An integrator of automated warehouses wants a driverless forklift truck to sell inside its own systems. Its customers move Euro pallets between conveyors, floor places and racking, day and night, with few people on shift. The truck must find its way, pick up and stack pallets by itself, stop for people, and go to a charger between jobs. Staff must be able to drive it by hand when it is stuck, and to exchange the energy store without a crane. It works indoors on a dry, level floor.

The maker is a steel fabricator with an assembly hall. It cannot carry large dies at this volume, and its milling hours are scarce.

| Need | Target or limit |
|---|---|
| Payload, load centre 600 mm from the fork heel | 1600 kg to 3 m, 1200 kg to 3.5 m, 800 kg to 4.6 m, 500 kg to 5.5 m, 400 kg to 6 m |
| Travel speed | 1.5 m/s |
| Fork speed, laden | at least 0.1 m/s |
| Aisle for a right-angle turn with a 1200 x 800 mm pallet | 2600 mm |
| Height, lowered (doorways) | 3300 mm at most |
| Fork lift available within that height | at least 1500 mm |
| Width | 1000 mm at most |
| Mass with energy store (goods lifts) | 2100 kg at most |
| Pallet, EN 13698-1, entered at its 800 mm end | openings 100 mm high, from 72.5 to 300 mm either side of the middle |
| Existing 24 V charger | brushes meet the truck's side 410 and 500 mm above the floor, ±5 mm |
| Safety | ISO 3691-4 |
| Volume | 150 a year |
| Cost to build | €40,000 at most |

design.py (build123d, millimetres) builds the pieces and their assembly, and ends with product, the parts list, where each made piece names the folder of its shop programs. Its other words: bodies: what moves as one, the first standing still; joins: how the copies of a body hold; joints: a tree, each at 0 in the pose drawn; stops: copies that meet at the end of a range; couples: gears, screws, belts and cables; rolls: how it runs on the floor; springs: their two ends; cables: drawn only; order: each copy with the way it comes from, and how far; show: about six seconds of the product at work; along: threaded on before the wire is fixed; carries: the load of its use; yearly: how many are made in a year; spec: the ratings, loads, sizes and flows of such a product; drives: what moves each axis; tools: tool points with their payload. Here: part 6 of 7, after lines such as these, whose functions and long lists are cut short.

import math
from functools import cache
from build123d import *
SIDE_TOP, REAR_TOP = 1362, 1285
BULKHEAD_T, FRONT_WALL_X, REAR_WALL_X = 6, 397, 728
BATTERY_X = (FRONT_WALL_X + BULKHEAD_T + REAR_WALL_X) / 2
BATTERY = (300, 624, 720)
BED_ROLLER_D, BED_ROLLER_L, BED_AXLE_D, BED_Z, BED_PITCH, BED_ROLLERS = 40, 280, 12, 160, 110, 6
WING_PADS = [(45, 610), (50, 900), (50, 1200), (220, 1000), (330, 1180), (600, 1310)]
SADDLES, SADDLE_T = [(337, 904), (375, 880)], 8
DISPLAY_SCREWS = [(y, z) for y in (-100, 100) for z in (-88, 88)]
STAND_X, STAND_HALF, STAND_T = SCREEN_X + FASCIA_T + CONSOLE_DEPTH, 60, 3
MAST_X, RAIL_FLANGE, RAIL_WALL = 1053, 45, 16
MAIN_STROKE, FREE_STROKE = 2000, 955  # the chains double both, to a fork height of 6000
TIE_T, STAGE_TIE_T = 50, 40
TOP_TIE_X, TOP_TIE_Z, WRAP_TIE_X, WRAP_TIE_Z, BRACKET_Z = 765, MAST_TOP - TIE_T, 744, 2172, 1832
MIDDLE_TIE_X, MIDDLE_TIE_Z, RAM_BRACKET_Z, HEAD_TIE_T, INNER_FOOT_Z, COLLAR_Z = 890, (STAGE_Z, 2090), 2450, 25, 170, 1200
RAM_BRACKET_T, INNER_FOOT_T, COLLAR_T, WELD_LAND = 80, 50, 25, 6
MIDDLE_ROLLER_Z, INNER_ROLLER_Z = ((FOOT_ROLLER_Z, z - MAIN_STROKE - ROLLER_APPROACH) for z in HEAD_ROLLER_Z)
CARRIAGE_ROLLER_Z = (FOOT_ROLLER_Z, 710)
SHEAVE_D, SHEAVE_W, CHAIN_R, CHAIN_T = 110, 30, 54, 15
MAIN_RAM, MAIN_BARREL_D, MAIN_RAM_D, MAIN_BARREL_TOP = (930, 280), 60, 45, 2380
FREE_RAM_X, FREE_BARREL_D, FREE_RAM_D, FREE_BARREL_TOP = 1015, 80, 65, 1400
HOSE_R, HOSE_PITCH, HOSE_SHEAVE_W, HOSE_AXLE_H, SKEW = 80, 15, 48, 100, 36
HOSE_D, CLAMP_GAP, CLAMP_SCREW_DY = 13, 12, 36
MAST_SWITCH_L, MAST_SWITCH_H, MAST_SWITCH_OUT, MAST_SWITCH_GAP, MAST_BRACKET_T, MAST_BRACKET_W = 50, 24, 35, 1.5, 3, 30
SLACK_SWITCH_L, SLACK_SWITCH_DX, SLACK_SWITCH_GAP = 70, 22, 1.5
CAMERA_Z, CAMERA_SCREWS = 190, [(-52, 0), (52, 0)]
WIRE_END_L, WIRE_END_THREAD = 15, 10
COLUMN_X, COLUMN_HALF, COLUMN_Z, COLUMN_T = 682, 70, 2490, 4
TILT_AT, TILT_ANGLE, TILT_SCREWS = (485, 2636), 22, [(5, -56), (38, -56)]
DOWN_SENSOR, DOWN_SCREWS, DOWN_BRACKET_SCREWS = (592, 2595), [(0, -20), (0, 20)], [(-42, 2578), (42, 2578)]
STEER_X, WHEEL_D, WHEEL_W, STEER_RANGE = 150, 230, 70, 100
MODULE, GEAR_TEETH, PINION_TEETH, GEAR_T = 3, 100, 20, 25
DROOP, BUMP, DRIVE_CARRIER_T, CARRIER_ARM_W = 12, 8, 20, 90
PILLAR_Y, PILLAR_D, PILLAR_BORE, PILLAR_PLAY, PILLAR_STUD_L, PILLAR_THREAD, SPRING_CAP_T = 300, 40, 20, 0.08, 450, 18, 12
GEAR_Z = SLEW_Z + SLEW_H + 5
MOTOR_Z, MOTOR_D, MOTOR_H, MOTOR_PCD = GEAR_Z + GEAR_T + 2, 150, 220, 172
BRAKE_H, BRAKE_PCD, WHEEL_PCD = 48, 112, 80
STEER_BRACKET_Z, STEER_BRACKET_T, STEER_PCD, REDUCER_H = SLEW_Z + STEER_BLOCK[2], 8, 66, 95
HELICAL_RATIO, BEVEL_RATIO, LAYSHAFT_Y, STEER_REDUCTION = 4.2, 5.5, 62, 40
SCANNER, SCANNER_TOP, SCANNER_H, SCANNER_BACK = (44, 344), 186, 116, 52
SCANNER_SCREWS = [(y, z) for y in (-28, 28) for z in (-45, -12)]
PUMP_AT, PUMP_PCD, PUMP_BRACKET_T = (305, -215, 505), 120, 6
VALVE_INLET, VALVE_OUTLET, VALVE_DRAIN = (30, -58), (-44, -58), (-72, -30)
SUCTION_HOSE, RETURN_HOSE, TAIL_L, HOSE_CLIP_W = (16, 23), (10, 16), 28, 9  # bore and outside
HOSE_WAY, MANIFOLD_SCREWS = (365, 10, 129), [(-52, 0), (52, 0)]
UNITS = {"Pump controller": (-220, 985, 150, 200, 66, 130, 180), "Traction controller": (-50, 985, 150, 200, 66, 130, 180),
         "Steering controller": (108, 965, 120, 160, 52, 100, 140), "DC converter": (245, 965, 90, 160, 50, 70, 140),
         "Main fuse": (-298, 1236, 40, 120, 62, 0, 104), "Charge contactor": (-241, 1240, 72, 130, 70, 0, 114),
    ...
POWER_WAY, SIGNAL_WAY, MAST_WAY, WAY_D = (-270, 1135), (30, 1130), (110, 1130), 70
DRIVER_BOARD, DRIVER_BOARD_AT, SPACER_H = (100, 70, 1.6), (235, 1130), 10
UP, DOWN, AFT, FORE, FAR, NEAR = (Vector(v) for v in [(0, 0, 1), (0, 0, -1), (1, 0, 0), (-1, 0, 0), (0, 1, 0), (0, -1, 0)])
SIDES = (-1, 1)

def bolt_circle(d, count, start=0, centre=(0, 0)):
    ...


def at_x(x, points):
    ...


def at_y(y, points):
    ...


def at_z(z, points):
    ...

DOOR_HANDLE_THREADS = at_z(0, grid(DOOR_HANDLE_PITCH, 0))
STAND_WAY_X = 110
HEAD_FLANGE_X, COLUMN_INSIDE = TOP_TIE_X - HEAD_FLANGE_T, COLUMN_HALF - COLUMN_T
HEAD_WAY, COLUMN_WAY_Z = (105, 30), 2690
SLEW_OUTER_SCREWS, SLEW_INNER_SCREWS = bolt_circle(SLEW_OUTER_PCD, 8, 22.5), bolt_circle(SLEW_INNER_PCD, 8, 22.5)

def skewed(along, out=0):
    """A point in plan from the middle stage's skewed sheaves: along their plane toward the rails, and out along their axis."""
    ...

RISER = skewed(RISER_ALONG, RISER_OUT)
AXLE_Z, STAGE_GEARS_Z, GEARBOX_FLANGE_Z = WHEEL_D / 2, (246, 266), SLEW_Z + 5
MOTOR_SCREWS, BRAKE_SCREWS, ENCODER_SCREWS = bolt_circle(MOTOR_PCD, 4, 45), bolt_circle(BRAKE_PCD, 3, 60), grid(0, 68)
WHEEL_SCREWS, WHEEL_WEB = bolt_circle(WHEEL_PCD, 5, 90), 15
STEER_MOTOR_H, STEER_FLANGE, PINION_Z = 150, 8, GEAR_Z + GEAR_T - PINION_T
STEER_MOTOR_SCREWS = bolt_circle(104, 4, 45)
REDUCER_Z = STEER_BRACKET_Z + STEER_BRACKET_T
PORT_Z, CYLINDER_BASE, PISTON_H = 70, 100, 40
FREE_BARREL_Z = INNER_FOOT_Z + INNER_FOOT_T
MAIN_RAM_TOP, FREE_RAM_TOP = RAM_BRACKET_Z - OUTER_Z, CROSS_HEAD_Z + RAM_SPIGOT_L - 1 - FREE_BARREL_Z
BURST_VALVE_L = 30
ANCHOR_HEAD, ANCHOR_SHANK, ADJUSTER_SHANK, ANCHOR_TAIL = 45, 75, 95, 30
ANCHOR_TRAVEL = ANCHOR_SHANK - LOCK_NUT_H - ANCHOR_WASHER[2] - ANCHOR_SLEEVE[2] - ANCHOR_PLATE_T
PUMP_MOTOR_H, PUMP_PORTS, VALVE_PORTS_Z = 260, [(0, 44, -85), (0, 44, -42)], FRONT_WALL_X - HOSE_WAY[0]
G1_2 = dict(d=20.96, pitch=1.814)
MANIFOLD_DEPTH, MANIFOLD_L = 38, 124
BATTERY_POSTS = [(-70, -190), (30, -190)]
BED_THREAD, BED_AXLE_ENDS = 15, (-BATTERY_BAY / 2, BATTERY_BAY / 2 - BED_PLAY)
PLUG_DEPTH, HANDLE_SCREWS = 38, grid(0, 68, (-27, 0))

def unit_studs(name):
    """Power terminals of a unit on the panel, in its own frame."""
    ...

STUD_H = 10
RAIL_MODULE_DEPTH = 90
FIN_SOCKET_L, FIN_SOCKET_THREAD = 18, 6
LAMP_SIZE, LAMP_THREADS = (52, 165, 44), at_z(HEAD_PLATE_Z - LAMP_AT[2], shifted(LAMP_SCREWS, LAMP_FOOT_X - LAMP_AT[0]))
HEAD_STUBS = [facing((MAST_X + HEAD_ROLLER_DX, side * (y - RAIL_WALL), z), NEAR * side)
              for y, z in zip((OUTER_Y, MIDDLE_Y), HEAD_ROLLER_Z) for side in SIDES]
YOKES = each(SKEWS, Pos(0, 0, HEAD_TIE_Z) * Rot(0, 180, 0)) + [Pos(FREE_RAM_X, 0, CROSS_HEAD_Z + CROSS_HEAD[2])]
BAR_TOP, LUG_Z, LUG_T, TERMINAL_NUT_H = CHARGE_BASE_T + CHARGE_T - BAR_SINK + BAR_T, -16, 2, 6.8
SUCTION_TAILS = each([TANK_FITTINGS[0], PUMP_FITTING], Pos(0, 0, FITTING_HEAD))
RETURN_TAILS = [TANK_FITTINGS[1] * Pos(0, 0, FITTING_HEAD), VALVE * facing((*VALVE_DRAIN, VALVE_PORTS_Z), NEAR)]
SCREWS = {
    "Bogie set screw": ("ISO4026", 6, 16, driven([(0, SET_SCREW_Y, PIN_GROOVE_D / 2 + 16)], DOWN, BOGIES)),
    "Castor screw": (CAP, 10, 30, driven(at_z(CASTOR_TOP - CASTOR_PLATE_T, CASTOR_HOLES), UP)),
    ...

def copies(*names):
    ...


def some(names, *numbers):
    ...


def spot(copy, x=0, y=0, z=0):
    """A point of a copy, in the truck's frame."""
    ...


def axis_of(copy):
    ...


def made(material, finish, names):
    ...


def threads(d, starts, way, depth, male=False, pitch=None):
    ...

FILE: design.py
def bought(what, *parts):
    """The parts of one bought unit, each as (name, grams, finish, threads ...)."""
    return {name: {"bought": what, "grams": grams, "finish": finish, **({"threads": sum(listed, [])} if listed else {})}
            for name, grams, finish, *listed in parts}


S355, S235, BLACK, ZINC, ORIGIN = "structural steel S355", "mild steel S235", "black paint", "zinc steel", [(0, 0, 0)]
G3_8 = dict(d=16.66, pitch=1.337)

PIECES = {
    **made(S355, BLACK,
           "Near side plate, Far side plate, Drive plate, Foot plate, Leg, Side foot, Mast pad, Outer rail, Middle rail, "
           "Inner rail, Mast sole, Top tie, Wrap tie, Cylinder bracket, Mast lug, Steady lug, Middle foot, Middle tie, Middle head, "
           "Ram bracket, Sheave hanger, Inner foot, Cylinder collar, Inner bridge, Cross head, Carriage cheek, Carriage apron, "
           "Carriage top beam, Carriage low beam, Carriage end plate, Anchor plate, Fork shank, Fork blade, Fork tip, "
           "Steering bracket, Leg brace, Leg tie, Stabiliser pad, Drive carrier, Guide tube, Steering block, Track bar"),
    **made(S235, BLACK,
           "Front bulkhead, Rear bulkhead, Scanner guard, Guard post, Battery floor, Battery guide, Panel lug, Cover rail, Deck, "
           "Rear scanner guard, Skirt post, Line lug, Yoke base, Yoke cheek, Keeper cheek, Backrest hoop, Backrest rod, "
           "Pump bracket, Tank shelf, Charging base, Scanner bracket, Scanner shroud, Shroud cap, Controller tray, Battery panel, "
           "Skirt centre, Skirt corner, Skirt cap, Stand foot, Stand front, Stand back, Stand side, Console fascia, Head plate, "
           "Head cheek, Column front, Head flange, Fin foot, Scanner riser, Sensor bracket, Scanner carrier, Near conduit, Far conduit"),
    **made(S235, ZINC, "Switch bracket, Hose clamp, Line clip, Tank strap, Hatch strike, Head strap, Castor shim, Battery stop, "
                       "Steering stop post, Chain switch bracket"),
    **made(S355, ZINC, "Bogie plate, Stop block, Steering stop, Spring cap"), **made(S355, "steel", "Roller stub"),
    **made("alloy steel 42CrMo4", "blackened steel", "Bogie pin, Roller axle, Steering pinion, Chain sheave, Mast eccentric"),
    **made("steel C45", "blackened steel", "Steering gear, Head stub"), **made("steel C45", "chrome", "Guide pillar"),
    **made("spring steel", "blackened steel", "Drive spring, Anchor spring"),
    **made("phosphor bronze", "bronze", "Thrust pad"), **made("stainless steel 303", "stainless steel", "Sheave sleeve"),
    **made("copper", "copper", "Charging bar"),
    **made("aluminium 6061-T6", "aluminium", "Electrical panel, Shell post"),
    **made("acetal (POM)", "black plastic", "Hose sheave, Rub strip"),
    **made("phenolic laminate", "black plastic", "Charging block"),
    **made("ABS", "#eceef2 plastic", "Front cover, Hatch, Cover block, Cover tongue, Near wing, Far wing, Access panel"),
    **made("ABS", "#34373d plastic", "Hood, Lid, Lid lip, Head shell"),
    **made("ABS", "black plastic", "Fin, Console housing"), **made("acrylic", "#ff9a5a plastic", "Front lens, Rear lens"),
    **made("HDPE", "white plastic", "Oil tank"), **made("FR4", "green plastic", "Lamp driver board, Fin lamp board"),
    **made(S235, ZINC, "Mast switch bracket"),
    **bought("helical-bevel drive gearbox 23.1:1, oil filled, with taper roller bearings and lip seals",
             ("Gearbox housing", 18000, "dark grey paint", threads(10, at_z(GEARBOX_FLANGE_Z, SLEW_INNER_SCREWS), DOWN, 20),
              threads(8, at_z(MOTOR_Z, MOTOR_SCREWS), DOWN, 18)),
             ("Gearbox pinion", 900, "steel"), ("Gearbox layshaft", 1600, "steel"),
             ("Gearbox output", 4100, "steel", threads(10, at_y(WHEEL_WEB, WHEEL_SCREWS), FAR, 24))),
    # The sprung drive wheel is always on the floor; its tread drains the frame's static charge.
    **bought("drive wheel 230 x 70, antistatic polyurethane on an iron hub", ("Drive wheel hub", 5000, "dark grey paint"),
             ("Drive tyre", 1200, "#3a2c20 plastic")),
    **bought("wrapped plain bush ISO 3547 40 x 44 x 40, steel with a greased acetal lining", ("Guide bush", 70, "steel")),
    **bought("sealed four-point slewing ring bearing 200 x 330 x 40", ("Slewing outer ring", 7400, "steel"),
             ("Slewing inner ring", 6500, "steel")),
    **bought("AC traction motor 24 V 1.5 kW, 5.2 N m at 2900 rpm, allowed up to 3200 rpm, with temperature sensor",
             ("Traction motor stator", 11000, "aluminium", threads(6, at_z(MOTOR_H, BRAKE_SCREWS), DOWN, 16)),
             ("Traction motor rotor", 6000, "steel")),
    **bought("spring-applied brake 24 V 16 N m", ("Brake body", 3000, ZINC, threads(4, at_z(BRAKE_H, ENCODER_SCREWS), DOWN, 10)),
             ("Brake disc", 250, "steel")),
    **bought("two-channel magnetic safety encoder 24 V", ("Traction encoder", 150, "black plastic")),
    **bought("planetary reducer 40:1, size 80",
             ("Steering reducer", 2200, "steel", threads(6, at_z(0, bolt_circle(STEER_PCD, 4, 45)), UP, 16),
              threads(5, at_z(REDUCER_H, STEER_MOTOR_SCREWS), DOWN, 12)),
             ("Steering output shaft", 900, "steel", threads(6, [(0, 0, PINION_Z - REDUCER_Z)], UP, 18)),
             ("Steering sun gear", 220, "steel")),
    **bought("brushless steering motor 24 V 0.4 kW, 1.3 N m at 3000 rpm",
             ("Steering motor stator", 2800, BLACK, threads(4, at_z(STEER_MOTOR_H, ENCODER_SCREWS), DOWN, 10)),
             ("Steering motor rotor", 1500, "steel")),
    **bought("two-channel multi-turn absolute safety encoder 24 V", ("Steering encoder", 150, "black plastic")),
    **bought("parallel key DIN 6885 B 6 x 6 x 20", ("Pinion key", 6, "steel")),
    **bought("shaft end washer 6.6 x 26 x 3", ("Pinion washer", 12, ZINC)),
    **bought("inductive switch M12 x 50, 24 V", ("Centre switch", 30, "chrome", threads(12, ORIGIN, UP, 50, True, 1))),
    **bought("unsprung stabiliser swivel castor 150 x 58, polyurethane, 700 kg", ("Castor plate", 2600, ZINC), ("Castor fork", 2600, BLACK),
             ("Castor wheel", 2800, "#3a2c20 plastic")),
    **bought("load roller 80 x 70, polyurethane on a steel core", ("Load roller", 900, "#3a2c20 plastic")),
    **bought("support ring DIN 988 20 x 28 x 2", ("Roller shim", 5, "steel")),
    **bought("sealed mast roller bearing 35 x 108.2 x 21", ("Mast roller inner ring", 190, "steel"), ("Mast roller", 1050, "steel")),
    **bought("sealed mast roller bearing 45 x 88.4 x 21, picked from oversize grades for 0.1 of play",
             ("Head roller inner ring", 230, "steel"), ("Head roller", 480, "steel")),
    **bought("shim washer 6.4 x 50 x 1, from a set of 0.1 to 2", ("Pad shim", 15, "steel")),
    **bought("sealed cylindrical roller bearing 35 x 80 x 21, clearance C3", ("Sheave bearing inner ring", 180, "steel"),
             ("Sheave bearing outer ring", 330, "steel")),
    **bought("single-acting hydraulic cylinder, hollow ram 45, stroke 2000, 200 bar",
             ("Main cylinder barrel", 17500, BLACK, threads(12, ORIGIN, UP, 24),
              threads(starts=[(3 - MAIN_BARREL_D / 2, 0, PORT_Z)], way=AFT, depth=14, **G3_8)),
             ("Main cylinder ram", 15000, "chrome", threads(12, [(0, 0, MAIN_RAM_TOP)], DOWN, 24))),
    **bought("single-acting hydraulic cylinder, hollow ram 65, stroke 955, 200 bar",
             ("Free lift barrel", 14500, BLACK, threads(12, ORIGIN, UP, 24),
              threads(starts=[(3 - FREE_BARREL_D / 2, 0, PORT_Z)], way=AFT, depth=14, **G3_8)),
             ("Free lift ram", 13000, "chrome", threads(12, [(0, 0, FREE_RAM_TOP)], DOWN, 24))),
    **bought("hose burst valve G3/8", ("Burst valve", 80, ZINC, threads(starts=ORIGIN, way=DOWN, depth=11, male=True, **G3_8))),
    **bought("leaf chain anchor bolt M16 for BL534, with pin",
             ("Chain anchor", 330, "blackened steel", threads(16, [(0, 0, ANCHOR_SHANK)], DOWN, ANCHOR_SHANK + ANCHOR_TAIL, True))),
    **bought("long leaf chain anchor bolt M16 for BL534, with pin",
             ("Chain adjuster", 360, "blackened steel", threads(16, [(0, 0, ADJUSTER_SHANK)], DOWN, ADJUSTER_SHANK + ANCHOR_TAIL, True))),
    **bought("spring pin ISO 8752 4 x 26", ("Anchor pin", 2, "blackened steel")),
    **bought("large washer 17 x 50 x 3, 300 HV", ("Anchor washer", 41, ZINC)),
    **bought("hardened spacer sleeve 17 x 22 x 30", ("Anchor sleeve", 36, "blackened steel")),
    **bought("steel spacer tube 6.4 x 10 x 30", ("Chain keeper", 11, ZINC)),
    **bought("steel spacer tube 6.4 x 10 x 50", ("Keeper tube", 18, ZINC)),
    **bought("steel collar sleeve 8.4 x 14 x 15, collar 20 x 2", ("Rub strip sleeve", 16, ZINC)),
    **bought("steel spacer tube 6.4 x 10 x 12", ("Line spacer", 4, ZINC)),
    **bought("hydraulic pump unit, motor 24 V 3 kW at 3000 rpm, gear pump 3.8 cm3",
             ("Pump motor", 16000, BLACK, threads(8, at_z(0, bolt_circle(PUMP_PCD, 4, 45)), UP, 18)),
             ("Gear pump", 2200, "aluminium", threads(starts=PUMP_PORTS[:1], way=NEAR, depth=14, **G1_2))),
    **bought("barbed tail G1/2 for DN16 hose, with a captive seal",
             ("Pump fitting", 65, ZINC, threads(starts=ORIGIN, way=DOWN, depth=12, male=True, **G1_2))),
    **bought("lift valve block 24 V: check valve, relief 160 bar, proportional lowering valve, two-channel pressure sensor, "
             "return tail for DN10 hose", ("Valve block", 2400, "aluminium")),
    **bought("hydraulic manifold, four ports G3/8", ("Lift manifold", 1300, ZINC)),
    **bought("inductive safety switch M12 x 70, 24 V, on within 3 mm and off beyond 6",
             ("Slack chain switch", 40, "chrome", threads(12, ORIGIN, UP, SLACK_SWITCH_L, True, 1))),
    **bought("inductive safety switch M12 x 50, 24 V, on within 3 mm and off beyond 6",
             ("Mast switch", 30, "chrome", threads(12, ORIGIN, UP, MAST_SWITCH_L, True, 1))),
    **bought("inductive safety switch M12 x 50, 24 V", ("Chain switch", 30, "chrome", threads(12, ORIGIN, UP, 50, True, 1))),
    **bought("push-in tank fitting 24 with strainer and a barbed tail for DN16 hose", ("Suction fitting", 60, "black plastic")),
    **bought("push-in tank fitting 24 with a barbed tail for DN10 hose", ("Return fitting", 55, "black plastic")),
    **bought("worm-drive hose clip DIN 3017 16-27 x 9", ("Suction hose clip", 16, "stainless steel")),
    **bought("worm-drive hose clip DIN 3017 12-20 x 9", ("Return hose clip", 14, "stainless steel")),
    **bought("push-in filler neck with a screw-off breather cap", ("Breather cap", 40, "black plastic")),
    **bought("steel conveyor roller 40 x 280 on ball bearings, 160 kg, axle 12 x 321 tapped M8", ("Battery roller", 520, ZINC),
             ("Battery roller axle", 280, "steel",
              *[threads(8, [(0, 0, end)], DOWN * way, BED_THREAD) for way, end in zip(SIDES, BED_AXLE_ENDS)])),
    **bought("shoulder screw ISO 7379 10 x 12, M8, with nylon patch",
             ("Shoulder screw", 22, "blackened steel", threads(8, ORIGIN, DOWN, 13, True))),
    **bought("traction battery 24 V 280 Ah, thin-plate lead, in a steel tray", ("Battery", 240000, BLACK)),
    **bought("battery connector pair EN 1175, 320 A", ("Battery plug", 600, "black plastic", threads(4, at_y(-42, HANDLE_SCREWS), FAR, 10)),
             ("Battery plug handle", 40, "red plastic")),
    **bought("DC pump motor controller 24 V 250 A", ("Pump controller", 1900, "dark grey plastic")),
    **bought("AC traction motor controller 24 V 200 A with brake output", ("Traction controller", 1900, "dark grey plastic")),

    **bought("steering motor controller 24 V 50 A", ("Steering controller", 900, "dark grey plastic")),
    **bought("isolated DC converter 24 V to 24 V 300 W, fused", ("DC converter", 800, "aluminium")),
    **bought("fuse 20 A in its holder", ("Control fuse", 60, "black plastic")),
    **bought("fuse 50 A in its holder", ("Steering fuse", 90, "black plastic")),
    **bought("warning sounder 24 V 2 W", ("Sounder", 120, "black plastic")),
    **bought("fuse 355 A in its holder", ("Main fuse", 200, "black plastic")),
    **bought("line contactor 24 V 350 A with a mirror contact", ("Line contactor", 850, "black plastic")),
    **bought("safety contactor 24 V 350 A with a mirror contact", ("Safety contactor", 850, "black plastic")),
    **bought("precharge relay 24 V with a 10 ohm PTC resistor and a diode", ("Precharge relay", 80, "black plastic")),
    **bought("undervoltage relay 24 V 30 A with a remote on/off input", ("Battery guard", 100, "black plastic")),
    **bought("double-pole charge contactor 24 V 200 A with a mirror contact", ("Charge contactor", 1000, "black plastic")),
    **bought("fuse 160 A in its holder", ("Charge fuse", 140, "black plastic")),
    **bought("vehicle navigation computer 24 V 30 W with gyro, CAN and Ethernet switch", ("Vehicle computer", 1300, "aluminium")),
    **bought("top-hat rail EN 60715 35 x 7.5", ("DIN rail", 60, ZINC)),
    **bought("two-channel safety controller 24 V with encoder and analogue inputs", ("Safety controller", 450, "yellow plastic")),
    **bought("WLAN radio client 24 V", ("Radio", 200, "grey plastic")),
    **bought("hexagon spacer M4 x 10, male and female",
             ("Hood spacer", 4, "brass", threads(4, ORIGIN, DOWN, 6, True), threads(4, [(0, 0, SPACER_H)], DOWN, 7))),
    **bought("hexagon spacer M3 x 10, male and female",
             ("Board spacer", 2, "brass", threads(3, ORIGIN, DOWN, 6, True), threads(3, [(0, 0, SPACER_H)], DOWN, 7))),
    **{name: {"bought": what, "material": "rubber", "finish": "black rubber"} for name, what in {
        "Grommet": "rubber grommet 70", "Hose grommet": "rubber grommet 36", "Sensor grommet": "rubber grommet 22",
        "Conduit bush": "rubber cable bush 5"}.items()},
    **bought("keyed panel socket M12, two poles, with an XH plug on its tail",
             ("Fin socket", 12, "chrome", threads(12, ORIGIN, UP, FIN_SOCKET_THREAD, True))),
    "Tank seal": {"bought": "tank grommet 30 for a stem of 24", "material": "rubber NBR", "finish": "black rubber"},
    "Tank pad": {"bought": "self-adhesive NBR foam strip 120 x 30 x 6", "material": "foam", "finish": "black rubber"},
    "Wing pad": {"bought": "double-sided foam tape pad 30 x 30 x 1", "material": "foam", "finish": "grey plastic"},
    **bought("safety laser scanner 24 V, 275 degrees",
             ("Safety scanner", 600, "yellow paint", threads(5, at_x(SCANNER_BACK, SCANNER_SCREWS), FORE, 10)),
             ("Safety scanner window", 200, "black plastic")),
    **bought("obstacle laser scanner 24 V in its holder",
             ("Tilted scanner body", 800, "yellow paint",
              *[threads(5, at_y(side * COLUMN_INSIDE, TILT_SCREWS), NEAR * side, 10) for side in SIDES]),
             ("Tilted scanner window", 500, "black plastic")),
    **bought("navigation lidar 24 V, 360 degrees", ("Navigation scanner", 600, BLACK),
             ("Navigation scanner window", 200, "#5a1014 plastic")),
    **bought("downward 3D obstacle sensor 24 V", ("Downward sensor", 250, "dark grey plastic", threads(4, at_z(0, DOWN_SCREWS), DOWN, 10))),
    **bought("LED warning spot lamp 24 V 12 W", ("Spot lamp", 450, "aluminium"),
             ("Spot lamp foot", 90, BLACK, threads(6, LAMP_THREADS, DOWN, 14))),
    **bought("3D pallet camera 24 V", ("Pallet camera", 700, "dark grey paint", threads(6, at_x(0, CAMERA_SCREWS), FORE, 12))),
    **bought("M12 sensor junction box", ("Junction box", 200, "black plastic")),
    **bought("photocell 24 V", ("Photocell", 20, "light grey plastic")),
    **bought("two-channel draw-wire safety encoder 6 m with wire-break detection, CAN", ("Height encoder", 800, BLACK)),
    **bought("swivel wire end M6 for a draw-wire encoder, with nylon patch",
             ("Draw wire end", 10, "stainless steel", threads(6, ORIGIN, DOWN, WIRE_END_THREAD, True))),
    **bought("touchscreen 10.1 inch 24 V", ("Touchscreen", 1400, "black plastic", threads(4, at_x(0, DISPLAY_SCREWS), FORE, 10)),
             ("Touchscreen glass", 120, "#232c52 plastic")),
    **bought("RFID card reader 24 V", ("Card reader", 120, "black plastic")),
    **bought("hand controller 24 V for manual driving, with a two-channel three-position enabling switch",
             ("Hand controller", 500, "dark grey plastic")),
    **bought("push button 22 mm 24 V", ("Push button", 30, "dark grey plastic", threads(22, ORIGIN, DOWN, 34, True, 1))),
    **bought("key switch 22 mm 24 V, off / automatic / manual, a supply contact and two mode contacts",
             ("Key switch", 45, "dark grey plastic", threads(22, ORIGIN, DOWN, 34, True, 1))),
    **bought("emergency stop button 22 mm, two break contacts",
             ("Emergency stop body", 45, "yellow plastic", threads(22, ORIGIN, DOWN, 38, True, 1)),
             ("Emergency stop button", 12, "red plastic")),
    **bought("ring nut M22 x 1", ("Button nut", 4, "black plastic", threads(22, ORIGIN, UP, 6, False, 1))),
    **bought("flat emergency stop station, two break contacts", ("Side stop housing", 90, "black plastic"),
             ("Side emergency stop button", 12, "red plastic")),
    **bought("door catch with an enclosed neodymium magnet, 40 N", ("Hatch catch", 25, "black plastic")),
    **bought("pot magnet 20 x 25, 15 N", ("Lid magnet", 55, ZINC)),
    **bought("grooved pin ISO 8740 12 x 40", ("Steering stop pin", 35, "steel")),
    **bought("grooved pin ISO 8740 16 x 40", ("Mast pin", 62, "steel")),
    **bought("solid shim washer 17 x 56 x 4, from a set of 2 to 6 in steps of 0.2", ("Mast shim", 70, ZINC)),
    **bought("shim washer pack 10.5 x 30 x 1.5, in leaves of 0.5", ("Backrest shim", 7, ZINC)),
    **bought("grooved pin ISO 8740 6 x 24", ("Cover pin", 5, "steel")),
    **bought("rubber-lined P-clip DIN 3016 12 x 15", ("Cable clip", 12, ZINC)),
    **bought("cable tie saddle with an M5 insert", ("Cable saddle", 5, "black plastic", threads(5, ORIGIN, UP, SADDLE_T))),
    **bought("clamp block 60 x 22 for a 9 mm lead", ("Tie clamp", 15, "black plastic")),
    **bought("cable entry plate 100 x 66", ("Cable entry", 16, "black plastic")),
    **bought("axial fan 80 x 80 x 25, 24 V 3 W, with finger guards", ("Fan", 110, "black plastic")),
    **bought("coded magnetic safety switch 36 x 26 x 13, 24 V", ("Hatch switch", 25, "red plastic")),
    **bought("coded switch actuator 36 x 26 x 13", ("Hatch switch actuator", 20, "red plastic")),
    **bought("copper ring lug M8, 35 mm2", ("Terminal lug", 4, "copper")),
    **bought("bow handle 160 between M5 inserts", ("Panel handle", 60, "black plastic", threads(5, DOOR_HANDLE_THREADS, UP, 12))),
    **bought("weld pin ISO 13918 6 x 8", ("Panel pin", 2, "steel")),
    **{name: {"bought": size} for name, size in {
        "Load bearing inner ring": "BEARING 6204", "Load bearing outer ring": "BEARING 6204", "Bracket washer": "ISO7089 M10",
        "Centre switch nut": "ISO4035 M12x1", "Sheave nut": "ISO7040 M10", "Keeper nut": "ISO7040 M6", "Anchor nut": "ISO4032 M16",
        "Anchor lock nut": "ISO4035 M16", "Chain switch nut": "ISO4035 M12x1", "Slack switch nut": "ISO4035 M12x1",
        "Pillar stud": f"ROD M16x{PILLAR_STUD_L}", "Pillar washer": "ISO7089 M16", "Pillar nut": "ISO4032 M16", "Sole washer": "ISO7089 M16",
        "Steady nut": "ISO4032 M12", "Terminal nut": "ISO4032 M8", "Washer": "ISO7089 M6", "Mast switch nut": "ISO4035 M12x1"}.items()},
    # Steel screws of M10 and over are of class 10.9, the others of class 8.8.
    **{name: {"bought": f"{standard} M{d}x{length} with nylon patch"} for name, (standard, d, length, _) in SCREWS.items()},
}
for name in ("Skirt cap screw", "Access screw", "Charging base screw", "Mast bolt", "Stop screw", "Head stub screw", "Shroud screw",
             "Battery panel screw"):
    PIECES[name]["finish"] = "blackened steel"
for name in ("Bar screw", "Charging block screw", "Backrest screw", "Head screw", "Tilt screw", "Sensor bracket screw",
             "Cable entry screw", "Tie clamp screw", "Clamp screw", "Rub strip screw"):
    PIECES[name]["finish"] = ZINC
for name in ("Terminal screw", "Terminal nut"):
    PIECES[name] |= {"material": "brass C360", "finish": "brass"}

# ---------------------------------------------------------------- bodies and joints
ON_ROLLER_STUB, ON_SHEAVE_STUB = "Roller stub, Pad shim, Thrust pad, Pad screw, Mast roller inner ring", "Roller stub, Thrust pad, Pad screw"
ON_ANCHOR = "Anchor nut, Anchor lock nut, Anchor pin"
ANCHOR_SET, YOKE_SET = "Chain anchor, " + ON_ANCHOR, "Yoke base, Sheave sleeve, Sheave bolt, Sheave nut"

BODIES = {
    "frame": copies("Front bulkhead"),
    "drive carrier": copies("Drive carrier", "Guide tube", "Guide bush", "Slewing outer ring", "Slewing ring screw", "Steering stop post",
                            "Steering stop", "Steering stop screw", "Steering block", "Steering bracket", "Bracket washer",
                            "Steering bracket screw", "Steering reducer", "Reducer screw", "Steering motor stator", "Steering motor screw",
                            "Steering encoder", "Switch bracket", "Switch bracket screw", "Centre switch", "Centre switch nut")
    + some("Encoder screw", 3, 4),
    "drive unit": copies("Gearbox housing", "Slewing inner ring", "Steering gear", "Steering stop pin", "Steering gear screw",
                         "Traction motor stator", "Motor screw",
                         "Brake body", "Brake screw", "Traction encoder") + some("Encoder screw", 1, 2),
    "drive wheel": copies("Gearbox output", "Drive wheel hub", "Drive tyre", "Wheel screw"),
    "layshaft": copies("Gearbox layshaft"),
    "traction rotor": copies("Traction motor rotor", "Gearbox pinion", "Brake disc"),
    "steering pinion": copies("Steering output shaft", "Steering pinion", "Pinion key", "Pinion washer", "Pinion screw"),
    "steering rotor": copies("Steering motor rotor", "Steering sun gear"),
    "middle mast": copies("Middle rail", "Middle foot", "Middle tie", "Middle head", "Ram bracket", "Sheave hanger", "Main cylinder ram",
                          "Ram screw", "Rub strip", "Rub strip sleeve", "Rub strip screw") + some(ON_ROLLER_STUB, 1, 2, 3, 4)
    + some(ON_SHEAVE_STUB, 13, 14) + some(YOKE_SET + ", Sheave bearing inner ring", 1, 2) + some("Yoke cheek, Yoke screw", 1, 2, 3, 4)
    + some("Track bar", 1, 2) + some("Chain keeper, Chain keeper screw", 1, 2, 3, 4) + some("Head stub, Head roller inner ring", 3, 4)
    + some("Head stub screw", 5, 6, 7, 8) + some("Pad shim", 15, 16) + some("Thrust pad, Pad screw", 19, 20),
    "inner mast": copies("Inner rail", "Inner foot", "Cylinder collar", "Inner bridge", "Free lift barrel", "Free lift barrel screw",
                         "Line lug", "Line spacer", "Line clip", "Line clip screw", "Stop block", "Stop screw")
    + some(ANCHOR_SET, 3, 4) + some("Burst valve, Hose clamp", 3) + some("Clamp screw", 5, 6) + some("Track bar", 3, 4)
    + some(ON_ROLLER_STUB, 5, 6, 7, 8) + copies("Chain adjuster") + some(ON_ANCHOR, 7, 8),
    "free lift ram": copies("Free lift ram", "Cross head", "Cross head screw", "Keeper cheek", "Keeper tube", "Keeper bolt", "Keeper nut")
    + some(ON_SHEAVE_STUB, 15, 16) + some("Sheave bearing inner ring", 3, 4) + some(YOKE_SET, 3) + some("Yoke screw", 5, 6)
    + some("Chain keeper, Chain keeper screw", 5, 6, 7, 8),
    "carriage": copies("Carriage cheek", "Carriage apron", "Carriage top beam", "Carriage low beam", "Carriage end plate", "Anchor plate",
                       "Fork shank", "Fork blade", "Fork tip", "Backrest hoop", "Backrest rod", "Backrest shim",
                       "Backrest screw", "Pallet camera", "Camera screw", "Junction box", "Junction box screw", "Near conduit",
                       "Far conduit", "Conduit bush", "Anchor spring", "Slack chain switch", "Slack switch nut", "Draw wire end")
    + some(ON_ROLLER_STUB, 9, 10, 11, 12) + some("Photocell", 1, 2) + some("Photocell screw", 1, 2, 3, 4),
    **{f"chain anchor {k}": some(ANCHOR_SET, k + 4) + some("Anchor washer, Anchor sleeve", k) for k in (1, 2)},
}


def hinge(name, on, at, axis, moves=None, **more):
    return {"name": name, "type": "hinge", "on": on, "moves": moves or name, "at": at, "axis": axis, **more}


def slide(name, on, moves, at, stroke, **more):
    return {"name": name, "type": "slide", "on": on, "moves": moves, "at": at, "axis": UP, "range": [0, stroke], **more}


JOINTS = [
    slide("suspension", "frame", "drive carrier", spot("Guide tube-1"), BUMP, range=[-DROOP, BUMP], holds_by="load"),
    hinge("steering", "drive carrier", (STEER_X, 0, GEAR_Z), UP, "drive unit", range=[-STEER_RANGE, STEER_RANGE]),
    hinge("traction", "drive unit", (STEER_X, 0, AXLE_Z), FAR, "drive wheel"),
    hinge("layshaft", "drive unit", (STEER_X, LAYSHAFT_Y, STAGE_GEARS_Z[0]), UP),
    hinge("traction rotor", "drive unit", (STEER_X, 0, MOTOR_Z), UP),
    hinge("steering pinion", "drive carrier", spot("Steering pinion-1"), UP),
    hinge("steering rotor", "drive carrier", spot("Steering motor rotor-1"), UP),
    slide("main lift", "frame", "middle mast", (MAST_X, 0, MIDDLE_ROLLER_Z[1]), MAIN_STROKE, after={"free lift": FREE_STROKE}),
    slide("inner stage", "middle mast", "inner mast", (MAST_X, 0, INNER_ROLLER_Z[1]), MAIN_STROKE),
    slide("free lift", "inner mast", "free lift ram", (FREE_RAM_X, 0, FREE_BARREL_TOP), FREE_STROKE),
    slide("carriage", "inner mast", "carriage", (MAST_X, 0, CARRIAGE_ROLLER_Z[1]), 2 * FREE_STROKE),
    *[slide(f"chain anchor {k}", "carriage", f"chain anchor {k}", spot(f"Anchor sleeve-{k}"), 0, range=[-ANCHOR_TRAVEL, 0], holds_by="load")
      for k in (1, 2)],
]


def idler(name, on, members, axis=None, at=None, **more):
    """A body that turns freely about the axis of its first copy."""
    BODIES[name] = members
    JOINTS.append(hinge(name, on, at or spot(members[0]), axis or axis_of(members[0]), **more))


# A bogie has no stop of its own: the floor limits its rocking
for k in (1, 2):
    rollers, bearings = (2 * k - 1, 2 * k), range(4 * k - 3, 4 * k + 1)
    idler(f"castor swivel {k}", "frame", some("Castor fork", k), at=spot(f"Castor fork-{k}", z=190))
    idler(f"castor wheel {k}", f"castor swivel {k}", some("Castor wheel", k), FAR)
    idler(f"bogie {k}", "frame", some("Bogie plate, Roller axle", *rollers) + some("Load bearing inner ring, Roller shim", *bearings), FAR,
          spot(f"Bogie pin-{k}"), range=[-4, 4], holds_by="load")
    for n in rollers:
        idler(f"load roller {n}", f"bogie {k}", some("Load roller", n) + some("Load bearing outer ring", 2 * n - 1, 2 * n))
for k in range(1, BED_ROLLERS + 1):
    idler(f"battery roller {k}", "frame", some("Battery roller", k), at=spot(f"Battery roller axle-{k}"))
for k in range(12):
    idler(f"mast roller {k + 1}", ("middle mast", "inner mast", "carriage")[k // 4], some("Mast roller", k + 1), FAR)
for k in range(len(HEAD_STUBS)):
    idler(f"head roller {k + 1}", ("frame", "middle mast")[k // 2], some("Head roller", k + 1), FAR)
for k, carrier in enumerate(("middle mast", "middle mast", "free lift ram", "free lift ram"), 1):
    idler(f"chain sheave {k}", carrier, some("Chain sheave, Sheave bearing outer ring", k))
    if k <= len(YOKES):
        idler(f"hose sheave {k}", carrier, some("Hose sheave", k))

COUPLES = [
    {"follows": "layshaft", "drive": "traction", "ratio": BEVEL_RATIO, "between": ["Gearbox layshaft-1", "Gearbox output-1"], "unit": True},
    {"follows": "traction rotor", "drive": "layshaft", "ratio": -HELICAL_RATIO, "between": ["Gearbox pinion-1", "Gearbox layshaft-1"],
     "unit": True},
    {"follows": "steering pinion", "drive": "steering", "ratio": -GEAR_TEETH / PINION_TEETH,
     "between": ["Steering pinion-1", "Steering gear-1"]},
    {"follows": "steering rotor", "drive": "steering pinion", "ratio": STEER_REDUCTION,
     "between": ["Steering sun gear-1", "Steering output shaft-1"], "unit": True},
    {"follows": "inner stage", "drive": "main lift", "ratio": 1, "cable": True},
    {"follows": "carriage", "drive": "free lift", "ratio": 2, "cable": True},
]


# ---------------------------------------------------------------- joins
def joined(how, these, those):
    """Each of these to each of those."""
    return [[a, b, how] for a in these for b in those]


def paired(how, these, those):
    """Each of these to its own share of those."""
    share = len(those) // len(these)
    return [[these[k // share], b, how] for k, b in enumerate(those)]


SIDE_PLATES = copies("Near side plate", "Far side plate")
NEAR_PADS, FAR_PADS = copies("Wing pad")[:len(WING_PADS)], copies("Wing pad")[len(WING_PADS):]
JOINS = [
    # Chassis: MAG fillet welds
    *joined("weld", SIDE_PLATES,
            copies("Front bulkhead", "Rear bulkhead", "Drive plate", "Scanner guard", "Battery floor", "Deck", "Foot plate")),
    *joined("weld", ["Front bulkhead-1"], copies("Drive plate", "Battery floor", "Deck") + some("Panel lug", 1, 2)),
    *joined("weld", ["Rear bulkhead-1"], copies("Battery floor", "Foot plate", "Leg") + some("Panel lug", 3, 4)),
    *joined("weld", ["Foot plate-1"], copies("Leg", "Leg brace", "Leg tie")), *joined("weld", ["Leg tie-1"], copies("Leg")),
    *paired("weld", copies("Leg"), copies("Leg brace")), *paired("weld", SIDE_PLATES, copies("Leg brace")),
    *paired("weld", copies("Front bulkhead", "Rear bulkhead"), copies("Battery guide")),
    *joined("weld", ["Drive plate-1"], copies("Guard post", "Skirt post")), *joined("weld", ["Scanner guard-1"], copies("Guard post")),
    *paired("weld", SIDE_PLATES, copies("Mast pad")),
    *joined("weld", SIDE_PLATES, copies("Cover rail")), *paired("weld", SIDE_PLATES, copies("Side foot", "Rear scanner guard")),
    *paired("weld", SIDE_PLATES, copies("Stabiliser pad")),
    *paired("weld", copies("Side foot", "Rear scanner guard"), copies("Stabiliser pad")),
    *joined("weld", ["Drive carrier-1"], copies("Guide tube", "Steering block")),
    # Mast frames and carriage: MAG fillet welds, in jigs
    *joined("weld", copies("Outer rail"), copies("Mast sole", "Top tie", "Wrap tie")),
    *paired("weld", copies("Outer rail"), copies("Cylinder bracket")), *paired("weld", copies("Outer rail"), copies("Mast lug")),
    *paired("weld", copies("Outer rail"), copies("Steady lug")),
    *joined("weld", copies("Middle rail"), copies("Middle foot", "Middle tie", "Middle head")),
    *paired("weld", copies("Middle rail"), copies("Ram bracket")), *paired("weld", copies("Ram bracket"), copies("Sheave hanger")),
    *joined("weld", copies("Inner rail"), copies("Inner foot", "Cylinder collar", "Inner bridge")),
    *paired("weld", copies("Inner rail"), copies("Line lug")), *paired("weld", copies("Middle rail", "Inner rail"), copies("Track bar")),
    *paired("weld", 2 * copies("Middle rail") + 2 * copies("Inner rail") + 2 * copies("Carriage cheek") + copies("Sheave hanger")
            + 2 * copies("Cross head"), copies("Roller stub")),
    *paired("weld", copies("Yoke base"), copies("Yoke cheek", "Keeper cheek")),
    *joined("weld", copies("Carriage apron", "Carriage top beam"), copies("Carriage cheek", "Fork shank", "Carriage end plate")),
    *joined("weld", ["Carriage low beam-1"], copies("Carriage cheek")),
    *joined("weld", ["Anchor plate-1"], copies("Carriage cheek")),
    ["Carriage apron-1", "Carriage top beam-1", "weld"], ["Backrest hoop-1", "Backrest rod-1", "weld"],
    # Forks: MAG seams, dressed flush outside
    *paired("weld", copies("Fork blade"), copies("Fork shank")), *paired("weld", copies("Fork blade"), copies("Fork tip")),
    *paired("weld", copies("Fork shank"), copies("Fork tip")),
    *paired("weld", copies("Fork blade"), copies("Near conduit", "Far conduit")),
    *paired("weld", some("Fork shank", 2, 3), copies("Near conduit", "Far conduit")),
    # Sheet work: TIG seams; the panel pins are stud welded
    *paired("weld", copies("Skirt corner"), copies("Skirt cap")), ["Scanner shroud-1", "Shroud cap-1", "weld"],
    *paired("weld", 2 * copies("Battery panel"), copies("Panel pin")),
    *joined("weld", copies("Stand side"), copies("Stand foot", "Stand front", "Stand back")),
    *joined("weld", copies("Head cheek"), copies("Head plate", "Column front", "Head flange")), ["Head plate-1", "Scanner riser-1", "weld"],
    # Press fits
    *joined("press", some("Roller axle", 1, 2), some("Bogie plate", 1, 2)),
    *joined("press", some("Roller axle", 3, 4), some("Bogie plate", 3, 4)),
    *paired("press", copies("Load roller"), copies("Load bearing outer ring")),
    *paired("press", copies("Chain sheave"), copies("Sheave bearing outer ring")),
    *paired("press", copies("Guide tube"), copies("Guide bush")),
    *paired("press", copies("Near conduit", "Far conduit"), copies("Conduit bush")),
    *paired("press", copies("Chain anchor", "Chain adjuster"), copies("Anchor pin")),
    *joined("press", ["Foot plate-1"], copies("Mast pin")),
    ["Steering gear-1", "Steering stop pin-1", "press"], *joined("press", ["Drive plate-1"], copies("Cover pin")),
    ["Traction motor rotor-1", "Gearbox pinion-1", "press"], ["Steering motor rotor-1", "Steering sun gear-1", "press"],
    *paired("press", copies("Drive plate", "Front bulkhead", "Rear bulkhead"), copies("Hose grommet")),
    *paired("press", 2 * copies("Drive plate") + SIDE_PLATES + copies("Head plate", "Controller tray"), copies("Sensor grommet")),
    *paired("press", 2 * copies("Electrical panel") + copies("Rear bulkhead"), copies("Grommet")),
    # Bonded fixings and lenses, catches and clips
    *joined("glue", ["Front cover-1"], copies("Cover block", "Cover tongue", "Hatch catch", "Hatch switch")),
    *joined("glue", ["Hatch-1"], copies("Hatch strike", "Hatch switch actuator")), *joined("glue", ["Lid-1"], copies("Lid magnet", "Lid lip")),
    *joined("glue", copies("Near side plate", "Near wing"), NEAR_PADS), *joined("glue", copies("Far side plate", "Far wing"), FAR_PADS),
    *paired("glue", copies("Fin"), copies("Fin foot")), *paired("glue", copies("Fin"), copies("Front lens")),
    *paired("glue", copies("Fin"), copies("Rear lens")),
    *paired("magnet", copies("Hatch catch"), copies("Hatch strike")), *joined("magnet", copies("Lid magnet"), ["Controller tray-1"]),
    *joined("snap", copies("Safety controller", "Radio"), ["DIN rail-1"]),
    *joined("snap", copies("Tank seal", "Breather cap"), ["Oil tank-1"]),
    *paired("snap", copies("Suction fitting", "Return fitting"), copies("Tank seal")), ["Tank strap-1", "Tank pad-1", "glue"],
    ["Oil tank-1", "Tank shelf-1", "rests"], ["Hand controller-1", "Controller tray-1", "rests"],
]


# ---------------------------------------------------------------- chains, hoses and cables
def line(d, *way, finish="black rubber"):
    """A line through corners (x, y, z) or (x, y, z, bend radius); a body's name holds for the corners after it."""
    body, corners = "frame", []
    for item in way:
        if isinstance(item, str):
            body = item
        else:
            item = tuple(item)
            corners.append((body, Vector(item[:3]), item[3] if len(item) > 3 else 3.4 * d))
    ways = [(b[1] - a[1]).normalized() for a, b in zip(corners, corners[1:])]
    through = [[corners[0][0], corners[0][1], ways[0]]]
    for (body, corner, radius), before, after in zip(corners[1:], ways, ways[1:]):
        back = radius * math.tan(math.radians(before.get_angle(after)) / 2)
        for point, heading in ((corner - before * back, before), (corner + after * back, after)):
            if (point - through[-1][1]).length > 0.5:
                through.append([body, point, heading])
    return {"d": d, "finish": finish, "through": through + [[corners[-1][0], corners[-1][1], ways[-1]]]}


def moved(point, x=None, y=None, z=None):
    """The point with some of its coordinates replaced."""
    return Vector(*[old if new is None else new for old, new in zip(point, (x, y, z))])


def over(start, end, sheave, radius):
    """The two corners of a line that runs up to a sheave and down again."""
    return [(*moved(point, z=spot(sheave).Z + radius), radius) for point in (start, end)]


def chain(fixed, shank, sheave, moving, bodies):
    """A BL534 leaf chain, certified for 58 kN, from anchor to anchor over its sheave: 175 pitches in the main lift, 153 in the free."""
    start, end = spot(fixed, z=shank + ANCHOR_HEAD), spot(f"Chain anchor-{moving}", z=ANCHOR_SHANK + ANCHOR_HEAD)
    return line(CHAIN_T, bodies[0], start, bodies[1], *over(start, end, f"Chain sheave-{sheave}", CHAIN_R), bodies[2], end,
                finish="blackened steel")


MAIN_D, POWER_D, CHARGE_D, PHASE_D, LEAD_D, THIN_D = 15, 13, 11, 9, 5, 3.5
PLUS, MINUS, PHASES, LOWER, UPPER = 0, 1, (2, 3, 4), 0, 1
LOOM_X, TRUNK_X, LOOP_Z = 272, 772, 880


def stud(unit, k):
    """A ring lug on a power terminal."""
    return spot(f"{unit}-1", *unit_studs(unit)[k], UNITS[unit][4] + STUD_H + 1)


def socket(unit, x=0, y=0):
    return spot(f"{unit}-1", x, y, UNITS[unit][4] + STUD_H if unit in UNITS else RAIL_MODULE_DEPTH)


def board_plug(place):
    return spot("Lamp driver board-1", *place, DRIVER_BOARD[2])


def link(d, start, end, bow=0, finish="black rubber"):
    return line(d, start, *([(*((start + end) / 2 + UP * bow + FORE * d), 80)] if bow else []), end, finish=finish)


def arch(d, start, end, finish="black rubber"):
    """A cable that stands out from the panel, over the units between its ends."""
    return line(d, start, (*((start + end) / 2 + FORE * 45), 80), end, finish=finish)


def lead(start, *way, d=LEAD_D, loom=LOOM_X):
    """A signal lead that leaves the panel through the loom in front of it."""
    return line(d, start, moved(start, x=loom), *way)


def patch(start, end, loom=LOOM_X):
    return lead(start, moved(end, x=loom), end, loom=loom)


def lane(k):
    """The place of a thin lead in the bushings."""
    return Vector(0, 7 * (k % 5 - 2), 7 * (k // 5) - 5)


def to_battery_bay(offset, loom=LOOM_X):
    return [Vector(x, *SIGNAL_WAY) + offset for x in (loom, FRONT_WALL_X + 35)]


def to_mast_bay(offset, loom=LOOM_X, end=TRUNK_X):
    return to_battery_bay(offset, loom) + [Vector(x, *MAST_WAY) + offset for x in (REAR_WALL_X - 40, end)]


def to_console(k, y, z):
    x = STAND_X + STAND_WAY_X
    return [*to_battery_bay(lane(k)), (x, y, SIGNAL_WAY[1] + lane(k).Z), (x, y, z)]


def to_head(k, y):
    """Up the far side of the mast, beside its cylinder, and under the top tie into the column."""
    riser, x, z = Vector(RISER) + Vector(k % 2 - 0.5, k // 2 - 0.5) * LEAD_D, TOP_TIE_X + 13, TOP_TIE_Z - 9 - 6 * k
    return [*to_mast_bay(lane(15 + k)), moved(riser, z=REAR_TOP), moved(riser, z=z), (x, riser.Y, z), (x, y, z), (HEAD_FLANGE_X - 16, y, z),
            (COLUMN_X + 24, y, COLUMN_WAY_Z)]


def to_drive_unit(x, y, end):
    """A hanging loop about the steering axis takes the twist."""
    axis = Vector(STEER_X + x, y, LOOP_Z)
    return [axis, "drive unit", moved(axis, z=777), moved(end, z=717), end]


def over_main_sheave(side, groove, drop=0):
    up, down = [Vector(x, side * y) for x, y in (skewed(way * HOSE_R, groove * HOSE_PITCH) for way in SIDES)]
    slack = up + (Vector(32, -58) if side < 0 else Vector())
    return [moved(slack, z=1330), (*moved(slack, z=1520), 400), (*moved(up, z=1760), 400), moved(up, z=BRACKET_Z + TIE_T),
            "middle mast", *over(up, down, f"Hose sheave-{1 if side < 0 else 2}", HOSE_R), "inner mast",
            moved(down, z=FREE_BARREL_Z + PORT_Z - drop)]


def carriage_cable(start, k, side, groove):
    """From the panel over two hose sheaves to the junction box on the carriage; it passes in front of the free-lift anchors."""
    offset, drop = Vector(0, 14 * k, -17), HOSE_PITCH * (2 - abs(k))
    low, loom = FREE_BARREL_Z + PORT_Z - drop, min(LOOM_X - 12, start.X - 4 * HOSE_D)
    up, down = [Vector(FREE_RAM_X + way * HOSE_R, k * HOSE_PITCH) for way in SIDES]
    return lead(start, *to_mast_bay(offset, loom, TRUNK_X + 14), *over_main_sheave(side, groove, drop),
                (up.X, side * 85, low), moved(up, z=low), moved(up, z=COLLAR_Z + COLLAR_T),
                "free lift ram", *over(up, down, "Hose sheave-3", HOSE_R), "carriage", moved(down, z=spot("Junction box-1", z=30).Z),
                d=HOSE_D, loom=loom)


def hydraulics():
    """The suction hose (DN16) and the return hose (DN10) are NBR, pushed over barbed tails and clipped; the others are DN8
    thermoplastic hose for 225 bar with swaged ends. The return ends under the lowest oil level.
    """
    (supply, suction), (tank, drain) = [[tail.position for tail in tails] for tails in (SUCTION_TAILS, RETURN_TAILS)]
    pump = spot("Gear pump-1", *PUMP_PORTS[1])
    inlet, outlet = [spot("Valve block-1", *port, VALVE_PORTS_Z) for port in (VALVE_INLET, VALVE_OUTLET)]
    near, middle, far = [spot("Lift manifold-1", MANIFOLD_DEPTH / 2 + 4, y, 40) for y in (-30, 0, 30)]
    rams = [spot(copy, z=BURST_VALVE_L) for copy in copies("Burst valve")]
    return [line(SUCTION_HOSE[1], supply, supply + NEAR * 55, suction + FAR * 55, suction),
            line(RETURN_HOSE[1], drain, drain + DOWN * 35, (*moved(tank, y=drain.Y), 50), tank),
            line(HOSE_D, pump, pump + FAR * 50, moved(inlet, z=pump.Z), inlet),
            line(HOSE_D, outlet, HOSE_WAY, spot("Lift manifold-1", -24)),
            *[line(HOSE_D, port, port + UP * 80, ram + FORE * 85, ram) for port, ram in zip((near, far), rams)],
            line(HOSE_D, middle, moved(middle, z=700), *over_main_sheave(-1, 0), rams[2])]


def power():
    red, cables = "red rubber", []
    # Battery, connector, fuse and contactors
    for post, y, rise, lift, end in ((BATTERY_POSTS[0], -22, 58, 6, stud("Main fuse", LOWER)),
                                     (BATTERY_POSTS[1], 22, 12, -6, stud("Pump controller", MINUS))):
        start, front = spot("Battery-1", *post, BATTERY[2] + 6), spot("Battery plug-1", -PLUG_DEPTH, y, rise)
        top, way = spot("Battery plug-1", -PLUG_DEPTH / 2, y, 75), Vector(BATTERY_X, POWER_WAY[0] + y, POWER_WAY[1] + lift)
        cables += [line(MAIN_D, start, (*moved(start, z=front.Z), 45 + rise / 2), front + FORE * 30, front),
                   line(MAIN_D, top, moved(top, z=way.Z), way, moved(way, x=end.X), end)]
    cables += [link(MAIN_D, stud("Main fuse", UPPER), stud("Line contactor", UPPER), 45, red),
               link(MAIN_D, stud("Line contactor", LOWER), stud("Safety contactor", UPPER), finish=red),
               link(MAIN_D, stud("Safety contactor", LOWER), stud("Pump controller", PLUS), finish=red),
               link(POWER_D, stud("Pump controller", PLUS), stud("Traction controller", PLUS), 40, red),
               link(POWER_D, stud("Pump controller", MINUS), stud("Traction controller", MINUS), -32)]
    # Fused branches to the steering controller and, through the battery guard, to the DC converter and the precharge relay
    cables += [link(PHASE_D, stud("Traction controller", PLUS), stud("Steering fuse", UPPER), finish=red),
               link(PHASE_D, stud("Steering fuse", LOWER), stud("Steering controller", PLUS), finish=red),
               link(PHASE_D, stud("Traction controller", MINUS), stud("Steering controller", MINUS), -32),
               link(LEAD_D, stud("Steering controller", MINUS), stud("DC converter", 2), -15)]
    cables += [patch(a, b, LOOM_X + 12) for a, b in (
        (stud("Main fuse", LOWER), stud("Control fuse", UPPER)), (stud("Control fuse", LOWER), stud("Battery guard", UPPER)),
        (stud("Battery guard", LOWER), stud("DC converter", 0)), (socket("Battery guard", 3), stud("Traction controller", MINUS)),
        (stud("Battery guard", LOWER), stud("Precharge relay", UPPER)), (stud("Precharge relay", LOWER), stud("Pump controller", PLUS)))]
    # Charging bars: the contactor's lower studs are on the battery, the plus through the charge fuse; its upper studs are on the bars
    minus, plus = [spot(copy, z=LUG_T / 2) + UP * 9 for copy in copies("Terminal lug")]
    first, second = [spot(copy, z=SADDLE_T + CHARGE_D / 2) for copy in copies("Cable saddle")]
    plus_in, plus_out, minus_in, minus_out = [stud("Charge contactor", k) for k in range(4)]
    cables += [arch(MAIN_D, stud("Main fuse", UPPER), stud("Charge fuse", LOWER), red),
               link(CHARGE_D, stud("Charge fuse", UPPER), plus_in, finish=red), arch(CHARGE_D, stud("Pump controller", MINUS), minus_in),
               line(CHARGE_D, plus, plus + UP * 60, first + DOWN * 60, first + UP * 60, (LOOM_X - 30, first.Y, 1100),
                    moved(plus_out, x=LOOM_X - 30) + DOWN * 40, plus_out, finish=red),
               line(CHARGE_D, minus, minus + AFT * 38 + UP * 40, second + DOWN * 60, second + UP * 120, (LOOM_X - 16, second.Y, 1160),
                    moved(minus_out, x=LOOM_X - 16) + DOWN * 30, minus_out)]
    # Motors
    for k, side in ((2, 1), (4, -1)):
        cables.append(link(POWER_D, stud("Pump controller", k), spot("Pump motor-1", 0, 30 * side, PUMP_MOTOR_H + 16)))
    for k in PHASES:
        start, end = stud("Traction controller", k), spot("Steering motor stator-1", 37, 9 * (k - 3), STEER_MOTOR_H)
        cables += [line(PHASE_D, start, moved(start, z=LOOP_Z),
                        *to_drive_unit(0, 10 * (3 - k), spot("Traction motor stator-1", -98, 20 * (3 - k), MOTOR_H - 10))),
                   line(LEAD_D, stud("Steering controller", k), moved(stud("Steering controller", k), z=LOOP_Z + 20),
                        moved(end + AFT * 5, z=LOOP_Z - 20), "drive carrier", end + AFT * 5)]
    return cables
